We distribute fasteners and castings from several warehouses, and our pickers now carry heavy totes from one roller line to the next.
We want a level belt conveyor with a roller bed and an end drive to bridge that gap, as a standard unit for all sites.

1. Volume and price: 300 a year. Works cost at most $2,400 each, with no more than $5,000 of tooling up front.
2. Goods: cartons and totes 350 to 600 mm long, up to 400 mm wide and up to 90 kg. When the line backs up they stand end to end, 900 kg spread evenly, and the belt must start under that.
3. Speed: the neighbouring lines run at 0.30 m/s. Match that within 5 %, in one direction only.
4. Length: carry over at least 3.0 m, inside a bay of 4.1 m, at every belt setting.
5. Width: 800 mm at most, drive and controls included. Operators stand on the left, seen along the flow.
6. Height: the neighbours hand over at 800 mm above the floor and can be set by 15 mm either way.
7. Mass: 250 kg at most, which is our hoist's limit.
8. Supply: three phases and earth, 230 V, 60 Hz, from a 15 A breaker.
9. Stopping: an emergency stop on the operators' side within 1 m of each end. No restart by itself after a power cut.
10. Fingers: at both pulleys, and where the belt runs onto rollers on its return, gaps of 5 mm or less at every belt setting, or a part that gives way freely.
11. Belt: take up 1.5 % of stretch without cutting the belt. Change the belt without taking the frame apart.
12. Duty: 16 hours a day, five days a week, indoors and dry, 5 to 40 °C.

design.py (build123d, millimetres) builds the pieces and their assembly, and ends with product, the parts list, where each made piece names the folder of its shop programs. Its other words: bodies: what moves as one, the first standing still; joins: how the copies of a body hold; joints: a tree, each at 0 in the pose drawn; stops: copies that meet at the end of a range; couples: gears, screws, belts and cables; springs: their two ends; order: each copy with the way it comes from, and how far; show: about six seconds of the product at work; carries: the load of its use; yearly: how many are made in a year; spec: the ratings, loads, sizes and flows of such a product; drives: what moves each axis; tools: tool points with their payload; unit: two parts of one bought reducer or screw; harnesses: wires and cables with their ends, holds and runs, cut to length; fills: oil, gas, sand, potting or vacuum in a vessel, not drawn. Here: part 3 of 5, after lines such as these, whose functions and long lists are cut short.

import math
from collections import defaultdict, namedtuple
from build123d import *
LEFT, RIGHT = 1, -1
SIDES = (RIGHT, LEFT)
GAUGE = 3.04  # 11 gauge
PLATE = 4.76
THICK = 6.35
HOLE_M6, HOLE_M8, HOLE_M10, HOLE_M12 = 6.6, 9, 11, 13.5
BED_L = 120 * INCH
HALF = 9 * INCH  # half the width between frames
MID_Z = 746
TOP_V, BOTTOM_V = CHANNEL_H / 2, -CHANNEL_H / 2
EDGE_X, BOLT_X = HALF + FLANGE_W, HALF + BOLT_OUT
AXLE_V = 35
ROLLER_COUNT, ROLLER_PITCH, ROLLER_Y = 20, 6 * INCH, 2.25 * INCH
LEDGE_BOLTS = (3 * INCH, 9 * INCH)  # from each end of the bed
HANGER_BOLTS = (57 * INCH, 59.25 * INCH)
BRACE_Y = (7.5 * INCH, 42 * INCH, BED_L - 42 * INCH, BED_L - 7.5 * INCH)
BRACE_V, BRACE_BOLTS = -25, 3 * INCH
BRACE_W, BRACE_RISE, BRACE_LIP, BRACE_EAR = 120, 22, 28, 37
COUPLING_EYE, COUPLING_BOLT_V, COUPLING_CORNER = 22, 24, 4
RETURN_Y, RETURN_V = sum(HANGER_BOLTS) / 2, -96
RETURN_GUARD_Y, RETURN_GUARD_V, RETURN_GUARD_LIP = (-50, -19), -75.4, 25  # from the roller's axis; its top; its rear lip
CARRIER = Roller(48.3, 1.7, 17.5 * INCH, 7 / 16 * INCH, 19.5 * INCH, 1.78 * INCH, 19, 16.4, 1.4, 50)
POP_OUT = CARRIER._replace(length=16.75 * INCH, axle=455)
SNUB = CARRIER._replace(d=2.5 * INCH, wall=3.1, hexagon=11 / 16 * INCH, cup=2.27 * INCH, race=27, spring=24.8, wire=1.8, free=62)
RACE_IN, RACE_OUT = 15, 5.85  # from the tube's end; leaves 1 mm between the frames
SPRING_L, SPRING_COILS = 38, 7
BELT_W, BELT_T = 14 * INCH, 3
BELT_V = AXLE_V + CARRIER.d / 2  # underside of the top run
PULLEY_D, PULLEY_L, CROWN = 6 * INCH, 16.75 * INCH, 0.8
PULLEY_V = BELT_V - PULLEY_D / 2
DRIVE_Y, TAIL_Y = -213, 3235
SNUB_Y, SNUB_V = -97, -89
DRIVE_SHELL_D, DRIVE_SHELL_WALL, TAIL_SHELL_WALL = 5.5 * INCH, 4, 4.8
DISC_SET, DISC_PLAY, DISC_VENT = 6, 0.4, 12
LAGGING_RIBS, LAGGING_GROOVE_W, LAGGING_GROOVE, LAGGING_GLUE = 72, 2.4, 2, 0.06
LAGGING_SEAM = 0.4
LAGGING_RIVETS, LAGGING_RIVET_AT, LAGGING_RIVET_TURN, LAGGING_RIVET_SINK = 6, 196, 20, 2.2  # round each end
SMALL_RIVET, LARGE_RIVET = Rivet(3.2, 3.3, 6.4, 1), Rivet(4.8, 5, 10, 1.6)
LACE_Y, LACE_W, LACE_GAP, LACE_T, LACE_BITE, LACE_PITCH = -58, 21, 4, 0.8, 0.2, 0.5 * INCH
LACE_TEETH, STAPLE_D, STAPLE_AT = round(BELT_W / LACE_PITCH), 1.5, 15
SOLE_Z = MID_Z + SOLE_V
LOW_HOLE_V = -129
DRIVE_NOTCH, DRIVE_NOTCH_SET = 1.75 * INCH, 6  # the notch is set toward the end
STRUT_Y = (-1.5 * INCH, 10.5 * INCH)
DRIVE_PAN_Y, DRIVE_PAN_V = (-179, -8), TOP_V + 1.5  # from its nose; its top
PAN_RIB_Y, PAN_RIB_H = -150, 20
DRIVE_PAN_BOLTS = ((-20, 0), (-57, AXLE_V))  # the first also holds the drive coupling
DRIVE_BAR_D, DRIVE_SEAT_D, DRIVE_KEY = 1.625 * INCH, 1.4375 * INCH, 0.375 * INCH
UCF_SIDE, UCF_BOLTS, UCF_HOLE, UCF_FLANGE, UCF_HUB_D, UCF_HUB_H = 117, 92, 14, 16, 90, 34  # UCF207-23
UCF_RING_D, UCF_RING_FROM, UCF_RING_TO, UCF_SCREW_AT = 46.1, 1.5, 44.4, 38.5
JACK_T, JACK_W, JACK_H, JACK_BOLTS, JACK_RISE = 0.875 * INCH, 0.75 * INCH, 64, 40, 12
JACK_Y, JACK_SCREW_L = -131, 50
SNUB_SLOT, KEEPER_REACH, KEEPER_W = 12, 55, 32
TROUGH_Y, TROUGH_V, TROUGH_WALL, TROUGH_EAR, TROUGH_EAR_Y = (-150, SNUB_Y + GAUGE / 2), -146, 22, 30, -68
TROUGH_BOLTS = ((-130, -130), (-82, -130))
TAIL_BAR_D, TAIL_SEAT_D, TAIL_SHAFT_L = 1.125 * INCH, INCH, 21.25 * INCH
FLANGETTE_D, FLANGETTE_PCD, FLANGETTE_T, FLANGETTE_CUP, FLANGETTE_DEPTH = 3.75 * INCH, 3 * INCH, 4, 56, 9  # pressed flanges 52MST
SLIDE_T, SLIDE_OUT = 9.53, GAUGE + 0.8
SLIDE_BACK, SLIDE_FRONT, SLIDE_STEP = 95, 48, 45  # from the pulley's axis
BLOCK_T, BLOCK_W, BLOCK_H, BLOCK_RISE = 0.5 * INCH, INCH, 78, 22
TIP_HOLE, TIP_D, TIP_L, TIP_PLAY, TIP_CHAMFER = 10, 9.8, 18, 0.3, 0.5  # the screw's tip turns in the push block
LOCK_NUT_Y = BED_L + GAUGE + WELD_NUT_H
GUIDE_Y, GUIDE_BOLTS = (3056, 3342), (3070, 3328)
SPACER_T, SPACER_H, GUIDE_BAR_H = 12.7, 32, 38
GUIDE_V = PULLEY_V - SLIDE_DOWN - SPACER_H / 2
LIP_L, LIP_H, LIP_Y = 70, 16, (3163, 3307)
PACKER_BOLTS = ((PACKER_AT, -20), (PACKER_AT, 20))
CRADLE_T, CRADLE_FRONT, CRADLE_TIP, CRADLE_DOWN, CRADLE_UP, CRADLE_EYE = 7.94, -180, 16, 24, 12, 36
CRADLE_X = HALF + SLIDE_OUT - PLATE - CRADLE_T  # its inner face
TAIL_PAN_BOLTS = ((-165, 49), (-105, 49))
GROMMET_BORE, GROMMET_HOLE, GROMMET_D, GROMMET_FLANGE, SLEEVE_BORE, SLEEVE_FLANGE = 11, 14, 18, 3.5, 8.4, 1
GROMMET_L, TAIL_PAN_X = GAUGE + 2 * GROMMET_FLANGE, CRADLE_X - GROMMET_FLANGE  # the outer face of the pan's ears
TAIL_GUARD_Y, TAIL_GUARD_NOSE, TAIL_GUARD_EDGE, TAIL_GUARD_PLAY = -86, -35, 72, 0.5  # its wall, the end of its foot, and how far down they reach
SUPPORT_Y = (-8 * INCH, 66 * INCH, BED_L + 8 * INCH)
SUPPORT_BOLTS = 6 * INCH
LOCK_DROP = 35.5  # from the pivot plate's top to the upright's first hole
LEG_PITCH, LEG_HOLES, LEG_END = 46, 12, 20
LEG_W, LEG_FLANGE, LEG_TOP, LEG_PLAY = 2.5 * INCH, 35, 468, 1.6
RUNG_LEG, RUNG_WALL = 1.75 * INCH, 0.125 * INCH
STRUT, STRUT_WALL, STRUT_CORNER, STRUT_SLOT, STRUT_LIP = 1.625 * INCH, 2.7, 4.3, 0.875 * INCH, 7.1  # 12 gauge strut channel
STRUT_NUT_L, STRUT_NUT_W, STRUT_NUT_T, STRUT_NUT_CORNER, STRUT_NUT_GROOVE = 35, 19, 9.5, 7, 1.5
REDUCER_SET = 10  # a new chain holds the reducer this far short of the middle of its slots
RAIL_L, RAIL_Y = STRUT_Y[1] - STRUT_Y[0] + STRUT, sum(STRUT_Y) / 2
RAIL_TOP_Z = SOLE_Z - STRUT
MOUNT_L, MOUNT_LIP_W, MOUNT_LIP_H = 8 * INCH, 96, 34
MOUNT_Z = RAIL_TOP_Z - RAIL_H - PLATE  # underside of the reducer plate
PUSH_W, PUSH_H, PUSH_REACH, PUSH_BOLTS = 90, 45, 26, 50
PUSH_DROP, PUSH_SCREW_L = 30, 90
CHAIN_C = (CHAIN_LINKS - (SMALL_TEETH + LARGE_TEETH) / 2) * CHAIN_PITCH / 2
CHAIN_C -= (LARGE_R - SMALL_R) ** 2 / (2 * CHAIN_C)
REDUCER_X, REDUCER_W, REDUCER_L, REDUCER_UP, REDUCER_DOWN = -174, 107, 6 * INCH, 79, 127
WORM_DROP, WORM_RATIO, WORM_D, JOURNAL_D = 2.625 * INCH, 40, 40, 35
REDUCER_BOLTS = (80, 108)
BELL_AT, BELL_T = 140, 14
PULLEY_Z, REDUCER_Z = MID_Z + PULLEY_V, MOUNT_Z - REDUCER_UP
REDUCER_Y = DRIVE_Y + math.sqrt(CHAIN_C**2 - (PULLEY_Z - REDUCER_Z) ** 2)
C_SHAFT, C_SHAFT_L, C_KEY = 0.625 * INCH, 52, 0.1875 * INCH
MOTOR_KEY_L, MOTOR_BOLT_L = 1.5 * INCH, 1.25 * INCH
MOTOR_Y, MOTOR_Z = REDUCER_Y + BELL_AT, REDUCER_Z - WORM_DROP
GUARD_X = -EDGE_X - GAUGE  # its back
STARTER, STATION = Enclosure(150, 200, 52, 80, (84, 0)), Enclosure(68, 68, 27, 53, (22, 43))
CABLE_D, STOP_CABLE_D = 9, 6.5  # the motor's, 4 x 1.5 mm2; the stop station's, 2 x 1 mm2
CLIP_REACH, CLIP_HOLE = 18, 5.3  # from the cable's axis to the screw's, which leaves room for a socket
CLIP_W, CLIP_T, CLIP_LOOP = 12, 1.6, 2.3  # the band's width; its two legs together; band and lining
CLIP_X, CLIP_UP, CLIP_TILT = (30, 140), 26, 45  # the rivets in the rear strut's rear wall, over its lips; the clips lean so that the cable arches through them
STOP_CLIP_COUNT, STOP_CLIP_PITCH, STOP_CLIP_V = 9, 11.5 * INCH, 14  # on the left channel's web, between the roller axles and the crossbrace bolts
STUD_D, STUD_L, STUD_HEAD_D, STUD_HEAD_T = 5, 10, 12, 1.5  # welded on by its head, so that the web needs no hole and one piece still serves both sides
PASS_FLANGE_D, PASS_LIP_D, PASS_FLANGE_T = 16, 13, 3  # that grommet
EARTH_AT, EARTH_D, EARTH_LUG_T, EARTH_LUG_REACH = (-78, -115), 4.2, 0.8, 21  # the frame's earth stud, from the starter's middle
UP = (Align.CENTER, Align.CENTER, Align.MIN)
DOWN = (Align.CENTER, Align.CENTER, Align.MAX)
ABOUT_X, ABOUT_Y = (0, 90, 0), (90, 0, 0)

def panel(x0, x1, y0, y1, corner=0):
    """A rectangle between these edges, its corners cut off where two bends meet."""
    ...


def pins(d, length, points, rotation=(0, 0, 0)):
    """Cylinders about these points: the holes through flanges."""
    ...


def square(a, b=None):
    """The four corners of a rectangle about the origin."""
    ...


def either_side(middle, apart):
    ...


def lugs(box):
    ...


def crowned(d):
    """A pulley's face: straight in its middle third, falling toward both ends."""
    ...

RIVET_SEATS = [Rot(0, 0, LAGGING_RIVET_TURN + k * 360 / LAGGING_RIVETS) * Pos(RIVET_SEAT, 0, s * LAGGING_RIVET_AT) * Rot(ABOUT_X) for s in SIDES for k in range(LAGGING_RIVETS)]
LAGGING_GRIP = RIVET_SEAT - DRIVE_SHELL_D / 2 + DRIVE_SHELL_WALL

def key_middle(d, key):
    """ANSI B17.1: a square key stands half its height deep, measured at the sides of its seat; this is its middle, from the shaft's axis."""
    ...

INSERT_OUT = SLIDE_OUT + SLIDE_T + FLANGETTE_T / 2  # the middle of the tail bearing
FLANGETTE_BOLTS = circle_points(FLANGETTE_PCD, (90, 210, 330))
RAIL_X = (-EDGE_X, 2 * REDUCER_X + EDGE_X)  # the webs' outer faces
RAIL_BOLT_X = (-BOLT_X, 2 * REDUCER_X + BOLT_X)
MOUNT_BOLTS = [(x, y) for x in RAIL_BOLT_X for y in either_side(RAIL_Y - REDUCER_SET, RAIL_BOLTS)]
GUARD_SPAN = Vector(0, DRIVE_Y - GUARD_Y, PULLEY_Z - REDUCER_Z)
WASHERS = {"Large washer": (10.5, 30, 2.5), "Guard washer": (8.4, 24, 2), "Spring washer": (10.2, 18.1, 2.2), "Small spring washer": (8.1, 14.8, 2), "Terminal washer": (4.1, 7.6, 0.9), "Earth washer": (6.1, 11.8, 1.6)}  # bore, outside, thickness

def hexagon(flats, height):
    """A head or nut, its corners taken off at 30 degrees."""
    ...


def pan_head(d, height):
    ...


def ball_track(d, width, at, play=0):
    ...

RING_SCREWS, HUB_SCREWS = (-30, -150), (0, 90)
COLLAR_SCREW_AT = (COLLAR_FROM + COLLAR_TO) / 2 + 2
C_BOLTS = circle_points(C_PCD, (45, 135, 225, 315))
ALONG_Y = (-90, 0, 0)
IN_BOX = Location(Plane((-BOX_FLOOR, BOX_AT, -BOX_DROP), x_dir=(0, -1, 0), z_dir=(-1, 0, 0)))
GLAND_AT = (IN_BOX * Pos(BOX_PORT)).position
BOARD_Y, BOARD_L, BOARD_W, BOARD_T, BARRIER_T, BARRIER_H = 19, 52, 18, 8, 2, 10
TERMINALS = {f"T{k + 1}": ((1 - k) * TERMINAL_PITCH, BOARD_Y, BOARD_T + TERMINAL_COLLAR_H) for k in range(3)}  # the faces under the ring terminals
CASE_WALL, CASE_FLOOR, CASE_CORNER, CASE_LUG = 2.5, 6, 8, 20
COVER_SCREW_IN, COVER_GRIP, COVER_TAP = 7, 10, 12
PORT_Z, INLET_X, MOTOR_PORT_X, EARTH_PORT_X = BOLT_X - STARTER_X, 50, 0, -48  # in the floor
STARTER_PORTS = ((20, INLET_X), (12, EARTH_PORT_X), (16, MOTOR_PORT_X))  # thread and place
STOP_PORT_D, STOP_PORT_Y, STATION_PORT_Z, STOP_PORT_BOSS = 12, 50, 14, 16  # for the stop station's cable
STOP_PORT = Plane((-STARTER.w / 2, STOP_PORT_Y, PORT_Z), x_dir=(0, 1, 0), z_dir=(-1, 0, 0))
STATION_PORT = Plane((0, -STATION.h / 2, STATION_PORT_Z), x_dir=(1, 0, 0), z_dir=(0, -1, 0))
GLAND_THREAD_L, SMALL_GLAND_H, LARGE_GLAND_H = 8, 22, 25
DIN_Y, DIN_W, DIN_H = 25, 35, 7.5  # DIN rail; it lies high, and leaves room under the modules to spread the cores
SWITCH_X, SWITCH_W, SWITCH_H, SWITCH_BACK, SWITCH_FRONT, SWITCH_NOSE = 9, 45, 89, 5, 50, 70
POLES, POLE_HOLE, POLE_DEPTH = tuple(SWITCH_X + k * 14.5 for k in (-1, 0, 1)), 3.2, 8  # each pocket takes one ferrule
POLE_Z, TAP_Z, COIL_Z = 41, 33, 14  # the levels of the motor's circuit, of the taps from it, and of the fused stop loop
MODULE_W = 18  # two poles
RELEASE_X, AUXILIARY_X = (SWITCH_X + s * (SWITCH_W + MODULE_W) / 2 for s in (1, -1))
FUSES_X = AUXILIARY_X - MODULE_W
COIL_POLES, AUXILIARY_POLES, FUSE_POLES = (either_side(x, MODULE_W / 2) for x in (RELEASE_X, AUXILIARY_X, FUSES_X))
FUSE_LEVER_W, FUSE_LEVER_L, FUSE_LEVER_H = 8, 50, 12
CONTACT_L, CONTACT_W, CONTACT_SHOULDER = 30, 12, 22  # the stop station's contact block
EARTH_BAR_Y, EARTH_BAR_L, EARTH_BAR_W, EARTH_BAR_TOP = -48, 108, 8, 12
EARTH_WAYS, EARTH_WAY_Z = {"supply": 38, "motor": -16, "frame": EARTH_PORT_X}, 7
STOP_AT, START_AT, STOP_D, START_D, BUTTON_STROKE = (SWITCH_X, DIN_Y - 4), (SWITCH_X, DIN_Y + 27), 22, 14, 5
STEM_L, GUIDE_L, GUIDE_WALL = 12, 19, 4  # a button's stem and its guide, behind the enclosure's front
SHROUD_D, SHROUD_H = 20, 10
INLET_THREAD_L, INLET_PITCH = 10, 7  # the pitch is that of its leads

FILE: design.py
ELBOW_R, ELBOW_D, ELBOW_BORE, ELBOW_NUT_D, ELBOW_NUT_AT, ELBOW_REACH, ELBOW_TURN = 13, 16, 12, 19, 24, 38, 7  # it is turned toward the cowl
TIE_MOUNT_Y, TIE_MOUNT_W, TIE_MOUNT_T, TIE_MOUNT_H, TIE_SADDLE, TIE_SLOT = (-35, 50), 19, 1.5, 4.5, 9, (4, 1.8)  # on the starter's wall, over the inlet


def cover_screws(box):
    return square(box.w - 2 * COVER_SCREW_IN, box.h - 2 * COVER_SCREW_IN)


def case_walls(box, z0, z1, boss):
    """An enclosure's walls between two depths, with a boss in each corner."""
    with BuildPart() as shell:
        with BuildSketch(Plane.XY.offset(z0)):
            RectangleRounded(box.w, box.h, CASE_CORNER)
            add(panel(CASE_WALL - box.w / 2, box.w / 2 - CASE_WALL, CASE_FLOOR - box.h / 2, box.h / 2 - CASE_WALL), mode=Mode.SUBTRACT)
            with Locations(*cover_screws(box)):
                Circle(boss)
        extrude(amount=z1 - z0)
    return shell.part


def case_tray(box):
    """An enclosure's tray, with two fixing lugs."""
    with BuildPart() as case:
        add(case_walls(box, 0, box.split, 5))
        with BuildSketch():
            RectangleRounded(box.w, box.h, CASE_CORNER)
        extrude(amount=CASE_WALL)
        with BuildSketch():
            SlotCenterPoint((0, 0), box.lug, CASE_LUG)
            Rectangle(box.w - CASE_WALL, box.h - CASE_WALL, mode=Mode.SUBTRACT)
            with Locations(*lugs(box)):
                Circle(HOLE_M6 / 2, mode=Mode.SUBTRACT)
        extrude(amount=PLATE)
        with Locations(*[(*p, box.split) for p in cover_screws(box)]):
            Cylinder(4 / 2, COVER_TAP, align=DOWN, mode=Mode.SUBTRACT)
    return case.part


def case_cover(box, *buttons):
    """Each button, a place and a diameter, is captive in a guide of the cover, which therefore comes off with no wire on it."""
    with BuildPart() as cover:
        add(case_walls(box, box.split, box.depth, 6.2))
        with BuildSketch(Plane.XY.offset(box.depth)):
            RectangleRounded(box.w, box.h, CASE_CORNER)
        extrude(amount=-CASE_WALL)
        fillet(cover.faces().sort_by(Axis.Z)[-1].edges(), 1.5)
        with Locations(*[(*p, box.depth) for p in cover_screws(box)]):
            CounterBoreHole(4.5 / 2, 8.6 / 2, box.depth - box.split - COVER_GRIP)
        for at, d in buttons:
            with Locations((*at, box.depth)):
                Cylinder(d / 2 + GUIDE_WALL, GUIDE_L, align=DOWN)
                Cylinder(d / 2 + 0.15, GUIDE_L, align=DOWN, mode=Mode.SUBTRACT)
                add(ball_track(d + 4, 2 + BUTTON_STROKE, 1 - STEM_L - BUTTON_STROKE / 2), mode=Mode.SUBTRACT)
    return cover.part


def plunger(d):
    """What a button of this size presses, drawn pressed in; z counts from the enclosure's front."""
    with BuildPart() as pin:
        with Locations((0, 0, -GUIDE_L)):
            Cylinder(d / 4, GUIDE_L - STEM_L - BUTTON_STROKE, align=UP)
    return pin.part


def make_starter_case():
    """It has a moulded rail, three tapped ports in its floor, and one in its side."""
    with BuildPart() as case:
        add(case_tray(STARTER))
        with Locations((0, DIN_Y)):
            Box(STARTER.w, DIN_W, CASE_WALL + DIN_H, align=UP)
        for d, x in STARTER_PORTS:
            with Locations((x, -STARTER.h / 2, PORT_Z)):
                Cylinder(d / 2, 2 * CASE_FLOOR, rotation=ALONG_Y, align=UP, mode=Mode.SUBTRACT)
        with Locations(STOP_PORT):
            Cylinder(STOP_PORT_BOSS / 2, CASE_FLOOR, align=DOWN)
            Cylinder(STOP_PORT_D / 2, CASE_FLOOR, align=DOWN, mode=Mode.SUBTRACT)
    return case.part


def make_starter_cover():
    """A shroud stands round the start button, so that only a fingertip presses it."""
    with BuildPart() as cover:
        add(case_cover(STARTER, (STOP_AT, STOP_D), (START_AT, START_D)))
        with Locations((*START_AT, STARTER.depth)):
            Cylinder(SHROUD_D / 2, SHROUD_H, align=UP)
            Cylinder(START_D / 2 + 0.15, SHROUD_H, align=UP, mode=Mode.SUBTRACT)
    return cover.part


def make_station_case():
    with BuildPart() as case:
        add(case_tray(STATION))
        with Locations(STATION_PORT):
            Cylinder(STOP_PORT_D / 2, CASE_FLOOR, align=DOWN, mode=Mode.SUBTRACT)
    return case.part


def make_station_cover():
    return case_cover(STATION, ((0, 0), STOP_D))


def make_station_contact():
    """It stands in the case; the button opens it, and holds it open until it is twisted. Each end has a pocket for a ferrule, and a clamping screw in front of it."""
    with BuildPart() as block:
        with Locations((0, 0, CASE_WALL)):
            Box(CONTACT_L, CONTACT_W, CONTACT_SHOULDER - CASE_WALL, align=UP)
            Box(CONTACT_L - 2 * POLE_DEPTH, CONTACT_W, STATION.depth - GUIDE_L - CASE_WALL, align=UP)
        with Locations((0, 0, STATION.depth)):
            add(plunger(STOP_D))
        add(pins(POLE_HOLE, 2 * POLE_DEPTH, [(x, 0, STATION_PORT_Z) for x in either_side(0, CONTACT_L)], ABOUT_X), mode=Mode.SUBTRACT)
        with Locations(*[(x, 0, CONTACT_SHOULDER) for x in either_side(0, CONTACT_L - POLE_DEPTH)]):
            Cylinder(2.2, 4, align=DOWN, mode=Mode.SUBTRACT)
    return block.part


def rail_module(middle, width, poles, ends, levels):
    """A body that is clipped on the rail, with terminals on top (1) or underneath (-1); each has a pocket at each of these levels, and a clamping screw in front of it."""
    with BuildPart() as module:
        with BuildSketch(Plane.XY.offset(SWITCH_BACK)):
            with Locations((middle, DIN_Y)):
                Rectangle(width, SWITCH_H)
        extrude(amount=SWITCH_FRONT - SWITCH_BACK)
        with Locations((0, DIN_Y)):
            Box(STARTER.w, DIN_W, CASE_WALL + DIN_H, align=UP, mode=Mode.SUBTRACT)
            add(pins(POLE_HOLE, 2 * POLE_DEPTH, [(x, s * SWITCH_H / 2, z) for x in poles for s in ends for z in levels], ABOUT_Y), mode=Mode.SUBTRACT)
            with Locations(*[(x, s * (SWITCH_H - POLE_DEPTH) / 2, SWITCH_FRONT) for x in poles for s in ends]):
                Cylinder(2.2, 10, mode=Mode.SUBTRACT)
    return module.part


def make_starter_switch():
    """Three poles with thermal overload and short-circuit trips: the line comes in on top, the motor is wired underneath. Its terminals are made for two wires."""
    with BuildPart() as switch:
        add(rail_module(SWITCH_X, SWITCH_W, POLES, SIDES, (TAP_Z, POLE_Z)))
        with Locations((SWITCH_X, DIN_Y, SWITCH_FRONT)):
            Box(SWITCH_W, SWITCH_NOSE, STARTER.depth - GUIDE_L - SWITCH_FRONT, align=UP)
        for at, d in ((STOP_AT, STOP_D), (START_AT, START_D)):
            with Locations((*at, STARTER.depth)):
                add(plunger(d))
    return switch.part


def make_starter_release():
    """Its coil lies across two phases, and trips the switch when the supply fails or the stop station opens."""
    return rail_module(RELEASE_X, MODULE_W, COIL_POLES, [1], [COIL_Z])


def make_starter_auxiliary():
    """Two early-make contacts, worked by the switch: they close just before its poles, so that the release can pull in, and are open while it is off or tripped."""
    return rail_module(AUXILIARY_X, MODULE_W, AUXILIARY_POLES, SIDES, [TAP_Z])


def make_control_fuses():
    """One in each leg of the stop loop: a ceramic fuse 5 x 20, 1 A, in a lever that swings out."""
    with BuildPart() as holder:
        add(rail_module(FUSES_X, MODULE_W, FUSE_POLES, SIDES, [COIL_Z]))
        with Locations(*[(x, DIN_Y, SWITCH_FRONT) for x in FUSE_POLES]):
            Box(FUSE_LEVER_W, FUSE_LEVER_L, FUSE_LEVER_H, align=UP)
    return holder.part


def make_earth_bar():
    """Each earth wire has a way of its own, from below, and a clamping screw that is reached from the front."""
    with BuildPart() as bar:
        with Locations((0, EARTH_BAR_Y, EARTH_BAR_TOP)):
            Box(EARTH_BAR_L, EARTH_BAR_W, EARTH_BAR_TOP - CASE_WALL, align=DOWN)
            with Locations(*[(x, 0) for x in EARTH_WAYS.values()]):
                add(pan_head(6, 2.4))
        add(pins(EARTH_D, EARTH_BAR_W, [(x, EARTH_BAR_Y, EARTH_WAY_Z) for x in EARTH_WAYS.values()], ABOUT_Y), mode=Mode.SUBTRACT)
    return bar.part


def make_supply_inlet():
    """Four shrouded pins; their leads are potted into its back."""
    with BuildPart() as inlet:
        Cylinder(17, 26, align=UP)
        Cylinder(20 / 2, INLET_THREAD_L, align=DOWN)
        with Locations((0, 0, 6)):
            Cylinder(14, 20, align=UP, mode=Mode.SUBTRACT)
            with Locations(*square(12)):
                Cylinder(2, 15, align=UP)
    return inlet.part


def make_earth_lug():
    """A ring terminal; its barrel points along x."""
    with BuildPart() as lug:
        with BuildSketch():
            Circle(6)
            add(panel(0, 12, -2.5, 2.5))
            Circle(6.4 / 2, mode=Mode.SUBTRACT)
        extrude(amount=EARTH_LUG_T)
        with Locations((EARTH_LUG_REACH, 0, EARTH_D / 2 + 1)):
            Cylinder(EARTH_D / 2 + 0.9, 11, rotation=ABOUT_X, align=DOWN)
            Cylinder(EARTH_D / 2, POLE_DEPTH, rotation=ABOUT_X, align=DOWN, mode=Mode.SUBTRACT)
    return lug.part


def push_button(d, cap_d, cap_h):
    """z counts from the enclosure's front."""
    with BuildPart() as button:
        with Locations((0, 0, BUTTON_STROKE + 1)):
            Cylinder(cap_d / 2, cap_h, align=UP)
            fillet(button.edges().sort_by(Axis.Z)[-1], cap_h / 2)
            Cylinder(d / 2, BUTTON_STROKE + 1 + STEM_L, align=DOWN)
        add(ball_track(d + 3.8, 2, 1 - STEM_L))
    return button.part


def make_stop_button():
    return push_button(STOP_D, 40, 14)


def make_start_button():
    return push_button(START_D, START_D, 3)

def make_cable_gland(d, flats, height, bore):
    with BuildPart() as gland:
        Cylinder(0.555 * flats, height, align=UP)
        fillet(gland.edges().sort_by(Axis.Z)[-1], 4)
        add(hexagon(flats, 3.5))
        Cylinder(d / 2, GLAND_THREAD_L, align=DOWN)
        Cylinder(bore / 2, 3 * height, mode=Mode.SUBTRACT)
    return gland.part


def make_elbow_gland():
    """Its thread points up into the terminal box, its nut along y. The nut grips the cable's jacket; only the cores take the bend."""
    with BuildPart() as elbow:
        with BuildSketch() as mouth:
            Circle(ELBOW_D / 2)
            Circle(ELBOW_BORE / 2, mode=Mode.SUBTRACT)
        revolve(axis=Axis((0, ELBOW_R, 0), (1, 0, 0)), revolution_arc=90)
        extrude(mouth.sketch, amount=GLAND_THREAD_L)
        with BuildSketch():  # the collar that seals on the box
            Circle(ELBOW_D / 2 + 2)
            Circle(ELBOW_D / 2 - 1, mode=Mode.SUBTRACT)
        extrude(amount=-2)
        with Locations((0, 0, -ELBOW_R)):
            with Locations((0, ELBOW_R)):
                Cylinder(ELBOW_NUT_D / 2, ELBOW_REACH - ELBOW_R, rotation=ALONG_Y, align=UP)
                fillet(elbow.edges().sort_by(Axis.Y)[-1], 3)
                Cylinder(ELBOW_BORE / 2, ELBOW_NUT_AT - ELBOW_R, rotation=ALONG_Y, align=UP, mode=Mode.SUBTRACT)
                Cylinder(CABLE_D / 2, ELBOW_REACH - ELBOW_R, rotation=ALONG_Y, align=UP, mode=Mode.SUBTRACT)
    return elbow.part


def clip_eye(bore):
    return (CLIP_REACH, 0, bore / 2 + CLIP_LOOP)


def make_cable_clip(bore):
    """A P-clip, closed, its band and rubber lining drawn as one; the cable runs along y, and the screw is at the origin."""
    with BuildPart() as clip:
        with BuildSketch() as legs:
            add(panel(-CLIP_W / 2, CLIP_REACH - 1, *either_side(0, CLIP_W)))
            fillet(legs.vertices().group_by(Axis.X)[0], 4)
            Circle(CLIP_HOLE / 2, mode=Mode.SUBTRACT)
        extrude(amount=CLIP_T)
        with Locations(clip_eye(bore)):
            Cylinder(bore / 2 + CLIP_LOOP, CLIP_W, rotation=ALONG_Y)
            Cylinder(bore / 2, CLIP_W, rotation=ALONG_Y, mode=Mode.SUBTRACT)
    return clip.part


def make_tie_mount():
    """A tie passes under its saddle, either way."""
    with BuildPart() as mount:
        Box(TIE_MOUNT_W, TIE_MOUNT_W, TIE_MOUNT_T, align=UP)
        fillet(mount.edges().filter_by(Axis.Z), 2)
        Box(TIE_SADDLE, TIE_SADDLE, TIE_MOUNT_H, align=UP)
        with Locations(Pos(0, 0, TIE_MOUNT_T), Pos(0, 0, TIE_MOUNT_T) * Rot(0, 0, 90)):
            Box(TIE_SADDLE, *TIE_SLOT, align=UP, mode=Mode.SUBTRACT)
    return mount.part


def make_cable_grommet():
    """It is pushed in from above, its tapered lip first; z counts from the underside of the channel's flange."""
    with BuildPart() as grommet:
        with Locations((0, 0, GAUGE)):
            Cylinder(PASS_FLANGE_D / 2, PASS_FLANGE_T, align=UP)
        Cylinder(HOLE_M10 / 2, GAUGE, align=UP)
        Cone(HOLE_M10 / 2 - 0.5, PASS_LIP_D / 2, PASS_FLANGE_T, align=DOWN)
        Hole(STOP_CABLE_D / 2)  # its bore of 6 is stretched over the cable, and grips it
        fillet(grommet.faces().sort_by(Axis.Z)[-1].edges(), 1.5)
    return grommet.part


# ---------------------------------------------------------------- bought: strut channel


def make_base_strut():
    """Open downward, so that the rails can be shifted until the sprockets are in line; z counts from its lips."""
    side, lip, low, high = (STRUT - STRUT_WALL) / 2, (STRUT_SLOT + STRUT_WALL) / 2, STRUT_WALL / 2, STRUT - STRUT_WALL / 2
    half = [(lip, STRUT_LIP), (lip, low), (side, low), (side, high)]
    with BuildPart() as strut:
        with BuildSketch(Plane.YZ):
            with BuildLine():
                FilletPolyline(*half, *[(-y, z) for y, z in half[::-1]], radius=STRUT_CORNER - STRUT_WALL / 2)
            trace(line_width=STRUT_WALL)
        extrude(amount=EDGE_X, both=True)
        with Locations((0, 0, high)):
            add(pins(HOLE_M10, 2 * STRUT_WALL, [(s * BOLT_X, 0) for s in SIDES]), mode=Mode.SUBTRACT)
        add(pins(LARGE_RIVET.hole, 2 * STRUT_WALL, [(x, side, CLIP_UP) for x in CLIP_X], ABOUT_Y), mode=Mode.SUBTRACT)  # for the cable clips
    return strut.part


def make_strut_nut():
    """Its two grooves sit on the strut's lips; two round corners let it turn into place, and the two sharp ones stop it against the walls as its bolt is tightened."""
    with BuildPart() as nut:
        with BuildSketch() as face:
            Rectangle(STRUT_NUT_W, STRUT_NUT_L)
            fillet([v for v in face.vertices() if v.X * v.Y < 0], STRUT_NUT_CORNER)
            Circle(10 / 2, mode=Mode.SUBTRACT)  # tapped M10
        extrude(amount=STRUT_NUT_T)
        with GridLocations(0, STRUT_SLOT + STRUT_WALL, 1, 2):
            Box(STRUT_NUT_W, STRUT_WALL + 0.4, STRUT_NUT_GROOVE, align=UP, mode=Mode.SUBTRACT)
    return nut.part


# ---------------------------------------------------------------- bought: belt, lacing and lagging

# The wheels that the belt runs over, in its order: y, v, and the radius to its inner face, negative where it bends backward.
BELT_WHEELS = ((DRIVE_Y, PULLEY_V, PULLEY_D / 2), (SNUB_Y, SNUB_V, -SNUB.d / 2 - BELT_T), (RETURN_Y, RETURN_V, -CARRIER.d / 2 - BELT_T), (TAIL_Y, PULLEY_V, PULLEY_D / 2))


def belt_span(a, b, out):
    """The ends of the straight run from wheel a to wheel b, so far outside the belt's inner face."""
    between = Vector(b[0] - a[0], b[1] - a[1])
    normal = between.normalized().rotate(Axis.Z, -math.degrees(math.acos((a[2] - b[2]) / between.length)))
    return [Vector(w[0], w[1]) + normal * (w[2] + out) for w in (a, b)]


def staples(length):
    return pins(STAPLE_D, length, [place.position for place in GridLocations(LACE_PITCH, 2 * STAPLE_AT, LACE_TEETH, 2)])


def make_belt():
    """Its two ends meet under the lacing, where it is drawn unbroken."""
    drive, snub, idler, tail = BELT_WHEELS
    with BuildPart() as belt:
        with BuildSketch(Plane.YZ):
            for out, mode in ((BELT_T, Mode.ADD), (0, Mode.SUBTRACT)):
                top, rise, first, second = (belt_span(a, b, out) for a, b in ((tail, drive), (drive, snub), (snub, idler), (idler, tail)))
                with BuildLine():
                    Line(*top)
                    TangentArc(top[1], rise[0], tangent=top[1] - top[0])
                    Line(*rise)
                    TangentArc(rise[1], first[0], tangent=rise[1] - rise[0])
                    Polyline(first[0], (first[1] + second[0]) / 2, second[1])
                    TangentArc(second[1], top[0], tangent=second[1] - second[0])
                make_face(mode=mode)
        extrude(amount=BELT_W / 2, both=True)
        with Locations((0, LACE_Y, BELT_V)):
            add(staples(3 * BELT_T), mode=Mode.SUBTRACT)
    return belt.part


def make_lacing():
    """On both faces of the belt, two combs whose loops mesh round the hinge pin; a clinched staple through each tooth draws them into the belt."""
    with BuildPart() as lacing:
        with BuildSketch(Plane.XY.offset(BELT_T / 2 - LACE_BITE)):
            Rectangle(BELT_W, 2 * LACE_W)
            with GridLocations(LACE_PITCH, 2 * LACE_W, LACE_TEETH - 1, 2):
                SlotOverall(LACE_W, LACE_PITCH / 4, rotation=90, mode=Mode.SUBTRACT)
            with GridLocations(LACE_PITCH / 2, 0, 2 * LACE_TEETH - 1, 1):
                Rectangle(0.8, 2 * LACE_GAP, mode=Mode.SUBTRACT)
            for s in SIDES:
                with Locations((s * LACE_PITCH / 4, s * LACE_GAP)), GridLocations(LACE_PITCH, 0, LACE_TEETH, 1):
                    Rectangle(LACE_PITCH / 2 - 2, 1.6, mode=Mode.SUBTRACT)
        extrude(amount=LACE_T)
        mirror(about=Plane.XY)
        add(staples(BELT_T - 2 * LACE_BITE))
    return lacing.part


def make_lagging():
    """A strip of ribbed rubber, wrapped round the drive shell and bonded; its ends butt in a groove, and the rivets' heads sink into it."""
    groove = 180 / LAGGING_RIBS
    with BuildPart() as lagging:
        add(crowned(PULLEY_D))
        add(crowned(DRIVE_SHELL_D + LAGGING_GLUE), mode=Mode.SUBTRACT)
        with BuildSketch():
            with PolarLocations(PULLEY_D / 2, LAGGING_RIBS, start_angle=groove):
                Rectangle(2 * LAGGING_GROOVE, LAGGING_GROOVE_W)
            with PolarLocations(PULLEY_D / 2, 1, start_angle=180 + groove):
                Rectangle(PULLEY_D / 2, LAGGING_SEAM)
        extrude(amount=PULLEY_L, both=True, mode=Mode.SUBTRACT)
        with Locations(*RIVET_SEATS):
            Cylinder(SMALL_RIVET.head / 2, 2 * LAGGING_RIVET_SINK, align=UP, mode=Mode.SUBTRACT)
            Cylinder(SMALL_RIVET.d / 2, LAGGING_GRIP, align=DOWN, mode=Mode.SUBTRACT)
    return lagging.part


# ---------------------------------------------------------------- where the pieces go, and in what order

X, Y, Z = Vector(1, 0, 0), Vector(0, 1, 0), Vector(0, 0, 1)
FACE_DOWN = Rot(0, 180, 0)
HAND = {LEFT: "Left", RIGHT: "Right"}

places = defaultdict(list)
bodies = defaultdict(list, frame=[])
joins, groups, springs = [], [], []


def put(name, place, body=None):
    """Places one more copy of a piece, and returns the copy's name."""
    places[name].append(place)
    copy = f"{name}-{len(places[name])}"
    if body:
        bodies[body].append(copy)
    return copy


def placed(name, part):
    return [place * part for place in places[name]]


def facing(s, x, y, z):
    """Upright, with the piece's z toward side s."""
    return Location(Plane((x, y, z), x_dir=Y * s, z_dir=X * s))


def on_frame(s, y, v=0, out=0):
    return facing(s, s * (HALF + out), y, MID_Z + v)


def on_carriage(s, out, t):
    """On the tail pulley's axis, a plate of thickness t that reaches this far out; it lies the same way round on both sides."""
    return facing(LEFT, s * (HALF + out - t / 2) - t / 2, TAIL_Y, PULLEY_Z)


def across(s, x, y, t):
    """A plate of thickness t across the bed, its middle at y and its own x outward."""
    return Location(Plane((s * x, y + s * t / 2, MID_Z), x_dir=X * s, z_dir=Y * -s))


def pointing(at, way):
    return Location(Plane(at, x_dir=Y if way.X else X, z_dir=way))


def on_chain(x, run=0):
    """On the reducer's shaft, or a run further on, on the pulley's."""
    return Location(Plane((x, REDUCER_Y, REDUCER_Z), x_dir=GUARD_SPAN + Y * REDUCER_SET, z_dir=-X)) * Pos(run, 0)


def step(copies, way=None, travel=60, further=(), **more):
    """The copies come from that way; further moves lead on from there to the outside."""
    if further:
        return {"put": copies, "path": [list(move) for move in (way * travel, *further)]}
    return {"put": copies, **({"from": list(way), "travel": travel} if way else {}), **more}


def aside(name, steps):
    """A unit that is built on the bench first."""
    groups.append({"group": name, "steps": steps})
    return "@" + name


def weld(to, *copies):
    """Made before coating: MIG fillets, but for the corner seam of the chain guard's cover and the projection welds of the weld nuts and studs."""
    joins.extend([copy, to, "weld"] for copy in copies)


def bolts(points, way, length, grip=None, d=10, head=None, kind="Flange nut", body=None, head_to=(), nut_to=()):
    """Bolts whose heads face that way, over the washer named; with a grip they have nuts of that kind, without they go into tapped holes."""
    under_head = WASHERS[head][2] if head else 0
    points = [Vector(p) for p in points]
    steps = [step([put(head, pointing(p, way), body) for p in points], way, 10, head_to)] if head else []
    steps.append(step([put(f"Bolt M{d}x{length}", pointing(p + way * under_head, way), body) for p in points], way, length + 1, head_to))
    if grip:
        steps.append(step([put(f"{kind} M{d}", pointing(p - way * grip, -way), body) for p in points], -way, length - grip - under_head + 1, nut_to))
    return steps


def web_bolts(holes, length, grip=None, **more):
    """Through the webs on both sides, at (y, v), their heads outside the frame."""
    return [each for s in SIDES for each in bolts([(s * (HALF + GAUGE), y, MID_Z + v) for y, v in holes], X * s, length, grip, **more)]


def flange_bolts(along, z, sides=SIDES, nut_side=1):
    """Down through a bottom flange, whose underside is at z, and what hangs under it; the nuts are reached from outside (1) or inside (-1)."""
    return [each for s in sides for each in bolts([(s * BOLT_X, y, z + GAUGE) for y in along], Z, 25, 2 * GAUGE, head_to=[X * s * 60], nut_to=[X * s * nut_side * 60])]


def end_bolts(y, heights, way, length, grip):
    """Through the couplings and end flanges on both sides, their heads at y."""
    return [each for s in SIDES for each in bolts([(s * BOLT_X, y, MID_Z + v) for v in heights], way, length, grip, head_to=[X * s * 60], nut_to=[X * s * 60])]


def set_screws(name, place, screws, z, body):
    """Each screw is an angle and the radius at which its tip bears."""
    length = int(name.split("x")[-1])
    seats = [place * Rot(0, 0, a) * Pos(r + length, 0, z) * Rot(ABOUT_X) for a, r in screws]
    return [step([put(name, seat, body)], Plane(seat).z_dir, length + 8) for seat in seats]


rollers = {}  # each roller's body: its tube, and a point on its axis


def roller(name, y, v, kind="Roller", size=CARRIER, turn=0, carried=None):
    """Tube and cups turn; axle, races and spring stand still, or go with the body that is carried."""
    place, bearing = facing(LEFT, 0, y, MID_Z + v) * Rot(0, 0, turn), "Snub" if size is SNUB else "Roller"
    steps = [step([put(f"{kind} axle", place, carried)])]
    if size is not POP_OUT:
        end = size.length / 2 - RACE_IN
        spring = put(f"{kind} spring", place * Pos(0, 0, end - SPRING_L))
        springs.append({"copy": spring, "from": ["frame", [end - SPRING_L, y, MID_Z + v]], "to": ["frame", [end, y, MID_Z + v]]})
        steps.append(step([spring], X, 100))
    tube = put(f"{kind} tube", place, name)
    steps.append(step([tube], X, 500))
    for s in SIDES:
        seat = place * Rot(0, 90 - 90 * s, 0) * Pos(0, 0, size.length / 2)
        cup = put(f"{bearing} bearing cup", seat, name)
        joins.append([cup, tube, "press"])
        steps.append(step([cup, put(f"{bearing} bearing race", seat, carried)], X * s))
    rollers[name] = (tube, [0, y, MID_Z + v])
    return aside(name, steps)


def pulley(kind, place):
    """Two discs are welded to the shaft, and the shell to the discs."""
    body = f"{kind.lower()} pulley"
    shaft, shell = put(f"{kind} shaft", place, body), put(f"{kind} shell", place, body)
    discs = [put(f"{kind} disc", place * Pos(0, 0, z - THICK / 2), body) for z in either_side(0, PULLEY_L - 2 * DISC_SET - THICK)]
    weld(shaft, *discs)
    weld(shell, *discs)
    return [step([shaft]), step(discs, X, 600), step([shell], X, 550)]


STOP_CLIPS = [on_frame(LEFT, BED_L / 2 + (k - (STOP_CLIP_COUNT - 1) / 2) * STOP_CLIP_PITCH, STOP_CLIP_V, GAUGE + STUD_HEAD_T) * Rot(0, 0, -90) for k in range(STOP_CLIP_COUNT)]


def build_bed():
    channels = {}
    for s in SIDES:
        channel = put("Side channel", on_frame(s, BED_L / 2))
        couplings = [put("Butt coupling", Pos(s * HALF) * across(s, 0, y, PLATE)) for y in (PLATE / 2, BED_L - PLATE / 2)]
        studs = [put("Weld stud", seat) for seat in STOP_CLIPS if s == LEFT]  # their threads are capped for the coating
        weld(channel, *couplings, *studs)
        channels[s] = aside(f"{HAND[s].lower()} channel", [step([channel]), step([*couplings, *studs], X * s)])
    hanger, bar = put("Return hanger", on_frame(RIGHT, RETURN_Y, BOTTOM_V)), put("Return guard", Pos(0, RETURN_Y, MID_Z + RETURN_GUARD_V) * FACE_DOWN)
    weld(hanger, bar)
    steps = [
        step([channels[RIGHT]]),
        step([put("Crossbrace", Pos(0, y, MID_Z + BRACE_V + BRACE_RISE) * FACE_DOWN) for y in BRACE_Y], X),
        step([roller(f"roller {k + 1}", ROLLER_Y + k * ROLLER_PITCH, AXLE_V) for k in range(ROLLER_COUNT)], X),
        step([channels[LEFT]], X),
        *web_bolts([(y, BRACE_V) for middle in BRACE_Y for y in either_side(middle, BRACE_BOLTS)], 20, 2 * GAUGE),
        step([aside("return guard", [step([hanger]), step([bar], X)])], -Z),
        step([roller("return roller", RETURN_Y, RETURN_V)], X, 500),
        step([put("Return hanger", on_frame(LEFT, RETURN_Y, BOTTOM_V))], X),
    ]
    return steps + flange_bolts(HANGER_BOLTS, MID_Z + BOTTOM_V)


def build_jack(s):
    """The block's bolts go in from inside the frame, behind the pulley."""
    x, tip = s * (HALF + GAUGE + JACK_RISE), DRIVE_Y + UCF_SIDE / 2
    return [
        step([put("Jack block", on_frame(s, JACK_Y, PULLEY_V, GAUGE))], X * s),
        *bolts([(s * HALF, JACK_Y, z) for z in either_side(PULLEY_Z, JACK_BOLTS)], X * -s, 16, d=8, head_to=[Y * 40, Z * 200]),
        step([put("Jam nut M10", pointing((x, JACK_Y + JACK_W / 2, PULLEY_Z), Y))], X * s),
        *bolts([(x, tip + JACK_SCREW_L, PULLEY_Z)], Y, JACK_SCREW_L, head_to=[X * s * 60]),
    ]


def build_drive_end():
    plates = {s: put(f"{HAND[s]} drive plate", on_frame(s, 0)) for s in SIDES}
    axis = on_chain(0, CHAIN_C)
    lagging = put("Lagging", axis, "drive pulley")
    rivets = [step([put("Lagging rivet", axis * seat, "drive pulley")], Plane(axis * seat).z_dir, 20) for seat in RIVET_SEATS]
    drum = aside("drive pulley", [*pulley("Drive", axis), step([lagging], in_place="wound"), *rivets])
    joins.append([lagging, "Drive shell-1", "glue"])
    trough, edge = (put(name, Pos(0, 0, MID_Z + TROUGH_V)) for name in ("Snub guard", "Snub edge"))
    joins.append([edge, trough, "glue"])
    nuts = {s: [put("Clinch nut", on_frame(s, y, v, -GAUGE) * FACE_DOWN) for y, v in TROUGH_BOLTS] for s in SIDES}
    joins.extend([nut, trough, "press"] for s in SIDES for nut in nuts[s])  # self-clinched after plating: the sheet flows into each nut's undercut
    steps = [
        step([plates[RIGHT]]),
        step([aside("snub guard", [step([trough]), *[step(nuts[s], X * -s, 100) for s in SIDES], step([edge], -Y)]), roller("snub roller", SNUB_Y, SNUB_V, "Snub", SNUB)], X),
        step([plates[LEFT]], X),
        *web_bolts(TROUGH_BOLTS, 12, d=6),
    ]
    for s in SIDES:
        steps.append(step([put("Snub keeper", pointing((s * (HALF + GAUGE), SNUB_Y, MID_Z + SNUB_V), X * s))], X * s))
        steps += bolts([(s * HALF, SNUB_Y + KEEPER_REACH, MID_Z + SNUB_V)], X * -s, 20, 2 * GAUGE)
    corners = [(DRIVE_Y + y, PULLEY_V + v) for y, v in square(UCF_BOLTS)]
    studs = {s: bolts([(s * HALF, y, MID_Z + v) for y, v in corners], X * -s, 35, GAUGE + UCF_FLANGE, d=12, kind="Lock nut") for s in SIDES}
    steps += [studs[RIGHT][0], studs[LEFT][0], step([drum], -Y, DRIVE_NOTCH_SET, [Z * 200])]
    for s in SIDES:
        seat = on_frame(s, DRIVE_Y, PULLEY_V, GAUGE)
        steps += [step([put("Drive bearing housing", seat), put("Drive bearing ring", seat, "drive pulley")], X * s, 120), studs[s][1]]
        steps += set_screws("Set screw M6x6", seat, [(a, DRIVE_SEAT_D / 2) for a in RING_SCREWS], UCF_SCREW_AT, "drive pulley")
        steps += build_jack(s)
    filler, rib = put("Drive pan", Pos(0, 0, MID_Z + DRIVE_PAN_V) * FACE_DOWN), put("Pan rib", pointing((0, PAN_RIB_Y, MID_Z + DRIVE_PAN_V - GAUGE), Y))
    weld(filler, rib)
    steps.append(step([aside("drive pan", [step([filler]), step([rib], -Z)])], Z, 100))
    for s in SIDES:
        steps.append(step([put("Drive coupling", on_frame(s, 0, out=GAUGE) * Rot(0, 0, 90 - 90 * s))], X * s))
        steps += bolts([(s * (HALF - GAUGE), y, MID_Z + v) for y, v in DRIVE_PAN_BOLTS[:1]], X * -s, 25, 3 * GAUGE)
    steps += web_bolts(DRIVE_PAN_BOLTS[1:], 20, 2 * GAUGE, nut_to=[-Z * 40, Y * 400])
    return [
        step([aside("drive end", steps)], -Y, 400),
        *end_bolts(PLATE, either_side(0, 2 * COUPLING_BOLT_V), Y, 25, PLATE + GAUGE),
        *flange_bolts(LEDGE_BOLTS, MID_Z + BOTTOM_V),
    ]


def build_carriage():
    """The pulley between its two cradles; the pan hangs on them in four rubber grommets."""
    filler = put("Tail pan", Pos(0, TAIL_Y, MID_Z + TOP_V) * FACE_DOWN, "take-up")
    guard = put("Tail guard", pointing((0, TAIL_Y + TAIL_GUARD_Y, PULLEY_Z), Y), "take-up")
    weld(filler, guard)
    seats = {s: [pointing((s * CRADLE_X, TAIL_Y + y, PULLEY_Z + v), X * -s) for y, v in TAIL_PAN_BOLTS] for s in SIDES}
    fitted = [step([filler]), step([guard], -Z)]
    for s in SIDES:
        grommets = [put("Pan grommet", seat, "take-up") for seat in seats[s]]
        joins.extend([grommet, filler, "snap"] for grommet in grommets)
        fitted += [step(grommets, X * s, 20), step([put("Pan sleeve", seat, "take-up") for seat in seats[s]], X * -s, 20)]
    steps = [step([aside("tail pulley", pulley("Tail", facing(LEFT, 0, TAIL_Y, PULLEY_Z)))]), step([aside("tail pan", fitted)], -Y, 150)]
    for s in SIDES:
        steps.append(step([put("Cradle", on_carriage(s, SLIDE_OUT - PLATE, CRADLE_T), "take-up")], X * s, 100))
        steps += bolts([(seat * Pos(0, 0, GROMMET_L + SLEEVE_FLANGE)).position for seat in seats[s]], X * -s, 20, d=8, head="Small spring washer", body="take-up", head_to=[-Z * 200])
    return aside("tail carriage", steps)


def build_take_up(s):
    """One side's slide, guides and bearing."""
    face = SLIDE_OUT + SLIDE_T
    slide = put("Slide plate", on_carriage(s, face, SLIDE_T), "take-up")
    block = put("Push block", across(s, BOLT_X, TAIL_Y - SLIDE_BACK + BLOCK_T / 2, BLOCK_T), "take-up")
    weld(slide, block)
    seat = on_frame(s, TAIL_Y, PULLEY_V, INSERT_OUT)
    return [
        step([put("Packer", on_carriage(s, SLIDE_OUT, PLATE), "take-up")], X * s),
        step([aside(f"{HAND[s].lower()} slide", [step([slide]), step([block], X * s)])], -Z, 10, [X * s * 80]),
        *bolts([(s * (HALF + face), TAIL_Y + y, PULLEY_Z + v) for y, v in PACKER_BOLTS], X * s, 25, d=8, head="Small spring washer", body="take-up"),
        step([put("Guide spacer", on_frame(s, sum(GUIDE_Y) / 2, GUIDE_V, GAUGE))], X * s),
        step([put("Guide bar", on_frame(s, sum(GUIDE_Y) / 2, GUIDE_V, GAUGE + SPACER_T))], X * s),
        *bolts([(s * HALF, y, MID_Z + GUIDE_V) for y in GUIDE_BOLTS], X * -s, 35, GAUGE + SPACER_T + PLATE, head_to=[-Z * 100]),
        step([put("Tail bearing housing", seat, "take-up"), put("Tail bearing ring", seat, "tail pulley")], X * s),
        *bolts([(s * (HALF + INSERT_OUT + FLANGETTE_T / 2), TAIL_Y + y, PULLEY_Z + z) for y, z in FLANGETTE_BOLTS], X * s, 12, d=8, body="take-up"),
        *set_screws("Set screw M6x6", seat, [(a, TAIL_SEAT_D / 2) for a in RING_SCREWS], COLLAR_SCREW_AT, "tail pulley"),
    ]


def take_up_screw(s):
    return f"{HAND[s].lower()} take-up screw"


def lock_nut(s):
    return f"{HAND[s].lower()} lock nut"


def on_screw(s, y):
    """On a take-up screw's axis, with the piece's z toward the tail and its x toward the web."""
    return Location(Plane((s * BOLT_X, y, MID_Z), x_dir=X * -s, z_dir=Y))


def build_take_up_screw(s):
    """It goes in from the bed, through the weld nut and the lock nut, into the push block."""
    shoulder, body = TAIL_Y - SLIDE_BACK, take_up_screw(s)
    return [
        step([put("Take-up lock nut", on_screw(s, LOCK_NUT_Y), lock_nut(s))], X * s),
        step([put("Take-up screw", on_screw(s, shoulder), body)], -Y, 120, [X * s * 60]),
        step([put("Take-up clip", on_screw(s, shoulder + BLOCK_T + TIP_PLAY), body)], X * s),
    ]


def build_tail_end():
    plates = []
    for s in SIDES:
        plate = put(f"{HAND[s]} take-up plate", on_frame(s, BED_L))
        lips = [put("Guide lip", on_frame(s, y, TOP_V - GAUGE, GAUGE + SPACER_T)) for y in LIP_Y]
        nut = put("Take-up weld nut", on_screw(s, BED_L + GAUGE))
        weld(plate, *lips, nut)
        plates.append(aside(f"{HAND[s].lower()} tail side", [step([plate]), step([*lips, nut], X * s)]))
    return [
        step([put(f"{HAND[s]} tail gusset", on_frame(s, BED_L)) for s in SIDES], -Z, 120),
        *flange_bolts([BED_L - y for y in LEDGE_BOLTS], MID_Z + BOTTOM_V),
        step(plates, Y, 200),
        *end_bolts(BED_L + GAUGE, [COUPLING_BOLT_V], Y, 25, PLATE + GAUGE),
        *end_bolts(BED_L - PLATE, [-COUPLING_BOLT_V], -Y, 20, PLATE + GAUGE),
        *end_bolts(BED_L - GAUGE, [LOW_HOLE_V], -Y, 25, 2 * GAUGE),
        step([build_carriage()], Z, 200),
        *build_take_up(RIGHT),
        *build_take_up(LEFT),
        *build_take_up_screw(RIGHT),
        *build_take_up_screw(LEFT),
    ]


def build_support(name, y, top, low_rung, apex, extra=None):
    """The upper rung is bolted at the uprights' holes 1 and 3, the lower one at low_rung and two further down; apex is the way that the rungs' corners point."""
    hole = [top - LOCK_DROP - k * LEG_PITCH for k in range(LEG_HOLES)]
    inner = EDGE_X - 2 * GAUGE
    rungs = []
    for z in (hole[2], hole[low_rung + 1]):
        rung = put("Rung", Location(Plane((0, y + apex * (RUNG_LEG + RUNG_WALL) / math.sqrt(8), z), x_dir=Z - Y * apex, z_dir=X * apex)))
        ends = [put("Rung plate", facing(-s, s * inner, y, z)) for s in SIDES]
        weld(rung, *ends)
        rungs.append(aside(rung.lower(), [step([rung]), step(ends, Z, 120)]))
    steps = [step([put("Upright", facing(LEFT, GAUGE - EDGE_X, y, hole[0]))]), step(rungs, X), step([put("Upright", facing(RIGHT, EDGE_X - GAUGE, y, hole[0]))], X)]
    for s in SIDES:
        leg, foot = put("Lower leg", facing(-s, s * EDGE_X, y, 0)), put("Foot", Pos(s * BOLT_X, y))
        weld(leg, foot)
        inward = [X * -s * 60]
        steps.append(step([aside(leg.lower(), [step([leg]), step([foot], -Z)]), put("Pivot plate", facing(-s, s * EDGE_X, y, top))], X * s))
        steps += bolts([(s * EDGE_X, y, hole[0])], X * s, 30, 2 * GAUGE, head="Large washer", nut_to=inward)
        steps += bolts([(s * EDGE_X, y, hole[1])], X * s, 25, 2 * GAUGE + PLATE, head="Large washer", nut_to=inward)
        in_slots = [z for z in (hole[3], hole[low_rung], hole[low_rung + 2]) if z < LEG_TOP]
        steps += bolts([(s * (inner - PLATE), y, z) for z in in_slots], X * -s, 30, 2 * GAUGE + PLATE, head_to=inward)
        if extra:
            steps += bolts([(s * (EDGE_X - GAUGE), y, hole[3])], X * s, 20, GAUGE + PLATE, nut_to=inward)
            steps += bolts([(s * inner, y, hole[extra])], X * -s, 25, 2 * GAUGE, head_to=inward)
    return step([aside(name, steps)], -Z, 150)


def build_supports():
    drive, middle, tail = (either_side(y, SUPPORT_BOLTS) for y in SUPPORT_Y)
    return [
        step([put("Guard angle", Pos(GUARD_X, 0, SOLE_Z + GAUGE))], -X),
        build_support("drive support", SUPPORT_Y[0], SOLE_Z, 6, -1),
        *flange_bolts(drive[:1], SOLE_Z, nut_side=-1),
        *flange_bolts(drive[1:], SOLE_Z, [LEFT], nut_side=-1),
        *bolts([(-BOLT_X, drive[1], SOLE_Z + 2 * GAUGE)], Z, 25, 3 * GAUGE, head_to=[-Y * 60, -X * 80], nut_to=[X * 80]),
        build_support("middle support", SUPPORT_Y[1], MID_Z + BOTTOM_V, 8, 1, extra=5),
        *flange_bolts(middle, MID_Z + BOTTOM_V, nut_side=-1),
        build_support("tail support", SUPPORT_Y[2], SOLE_Z, 6, 1),
        *flange_bolts(tail, SOLE_Z, nut_side=-1),
    ]


ON_REDUCER, ON_MOTOR = Pos(REDUCER_X, REDUCER_Y, REDUCER_Z), Pos(REDUCER_X, MOTOR_Y, MOTOR_Z)
ON_BOX, ON_ELBOW = ON_MOTOR * IN_BOX, ON_MOTOR * Pos(GLAND_AT) * Rot(0, 0, -ELBOW_TURN)


def under_struts(points, copies, t):
    """Pieces of thickness t, bolted up into nuts that are slid in from the struts' right ends."""
    nuts = [step([put("Strut nut", Pos(x, y, RAIL_TOP_Z + STRUT_LIP - STRUT_NUT_GROOVE))], -X, EDGE_X + x + STRUT_NUT_W) for x, y in points]
    return [*nuts, step(copies, -Z), *bolts([(x, y, RAIL_TOP_Z - t) for x, y in points], -Z, 25, head="Spring washer")]

def build_motor_base():
    front, rear = STRUT_Y
    back, push_z, lip_y = SOLE_Z - STRUT_WALL, RAIL_TOP_Z - PUSH_DROP, REDUCER_Y - MOUNT_L / 2
    leg_y, head_y = front - PUSH_REACH, lip_y - PUSH_SCREW_L
    rails = [put("Base rail", facing(s, x, RAIL_Y, RAIL_TOP_Z)) for s, x in zip((LEFT, RIGHT), RAIL_X)]
    angle = put("Push angle", Pos(REDUCER_X, front, RAIL_TOP_Z) * FACE_DOWN)
    return [
        step([put("Base strut", Pos(0, y, RAIL_TOP_Z)) for y in STRUT_Y], -Z),
        *bolts([(BOLT_X, y, back) for y in STRUT_Y], -Z, 30, STRUT_WALL + GAUGE, head_to=[-Z * 60], nut_to=[X * 60]),
        *bolts([(-BOLT_X, rear, back)], -Z, 30, STRUT_WALL + GAUGE, head_to=[-Z * 60], nut_to=[-X * 60]),
        *bolts([(-BOLT_X, front, back)], -Z, 30, STRUT_WALL + 2 * GAUGE, head_to=[-Z * 60], nut_to=[Y * 60, -X * 80]),
        *under_struts([(RAIL_BOLT_X[1], y) for y in STRUT_Y], rails[1:], GAUGE),
        *under_struts([(x, front) for x in either_side(REDUCER_X, PUSH_BOLTS)[::-1]], [angle], PLATE),
        *under_struts([(RAIL_BOLT_X[0], y) for y in STRUT_Y], rails[:1], GAUGE),
        step([put("Jam nut M10", pointing((REDUCER_X, leg_y, push_z), -Y))], -Y, 10),
        *bolts([(REDUCER_X, head_y, push_z)], -Y, PUSH_SCREW_L, leg_y + PLATE - head_y, kind="Nut"),
    ]


def build_gearmotor():
    board = [put("Terminal board", ON_BOX * Pos(0, BOARD_Y)), *[put(f"Terminal {name}", ON_BOX * Pos(at)) for name, at in TERMINALS.items()]]
    seats = [(pointing((REDUCER_X + x, MOTOR_Y - BELL_T, MOTOR_Z + z), -Y), x) for x, z in C_BOLTS]
    motor = [
        step([put("Motor case", ON_MOTOR), put("Motor rotor", ON_MOTOR, "motor shaft"), *board]),
        step([put("Motor key", pointing((REDUCER_X, MOTOR_Y - C_SHAFT_L, MOTOR_Z + key_middle(C_SHAFT, C_KEY)), Y), "motor shaft")], Z, 10),
        step([put("Elbow gland", ON_ELBOW)], -Z, 20),
    ]
    steps = [
        step([put("Reducer housing", ON_REDUCER), put("Reducer shaft", on_chain(REDUCER_X), "reducer shaft"), put("Reducer worm", ON_REDUCER * Pos(0, 0, -WORM_DROP), "motor shaft")]),
        step([aside("motor", motor)], Y, 80),
        *[step([put("Spring washer", seat)], -Y, 10, [X * x]) for seat, x in seats],
        *[step([put("Motor bolt", seat * Pos(0, 0, WASHERS["Spring washer"][2]))], -Y, MOTOR_BOLT_L + 1, [X * x]) for seat, x in seats],
        step([put("Reducer plate", Pos(REDUCER_X, REDUCER_Y, MOUNT_Z))], -X, 80, [Z * 150]),
        *bolts([(REDUCER_X + x, REDUCER_Y + y, MOUNT_Z + PLATE) for x, y in square(*REDUCER_BOLTS)], Z, 25, head="Spring washer"),
    ]
    return [step([aside("gearmotor", steps)], -Z, 100), *bolts([(x, y, MOUNT_Z) for x, y in MOUNT_BOLTS], -Z, 20, PLATE + GAUGE, nut_to=[Y * 350])]
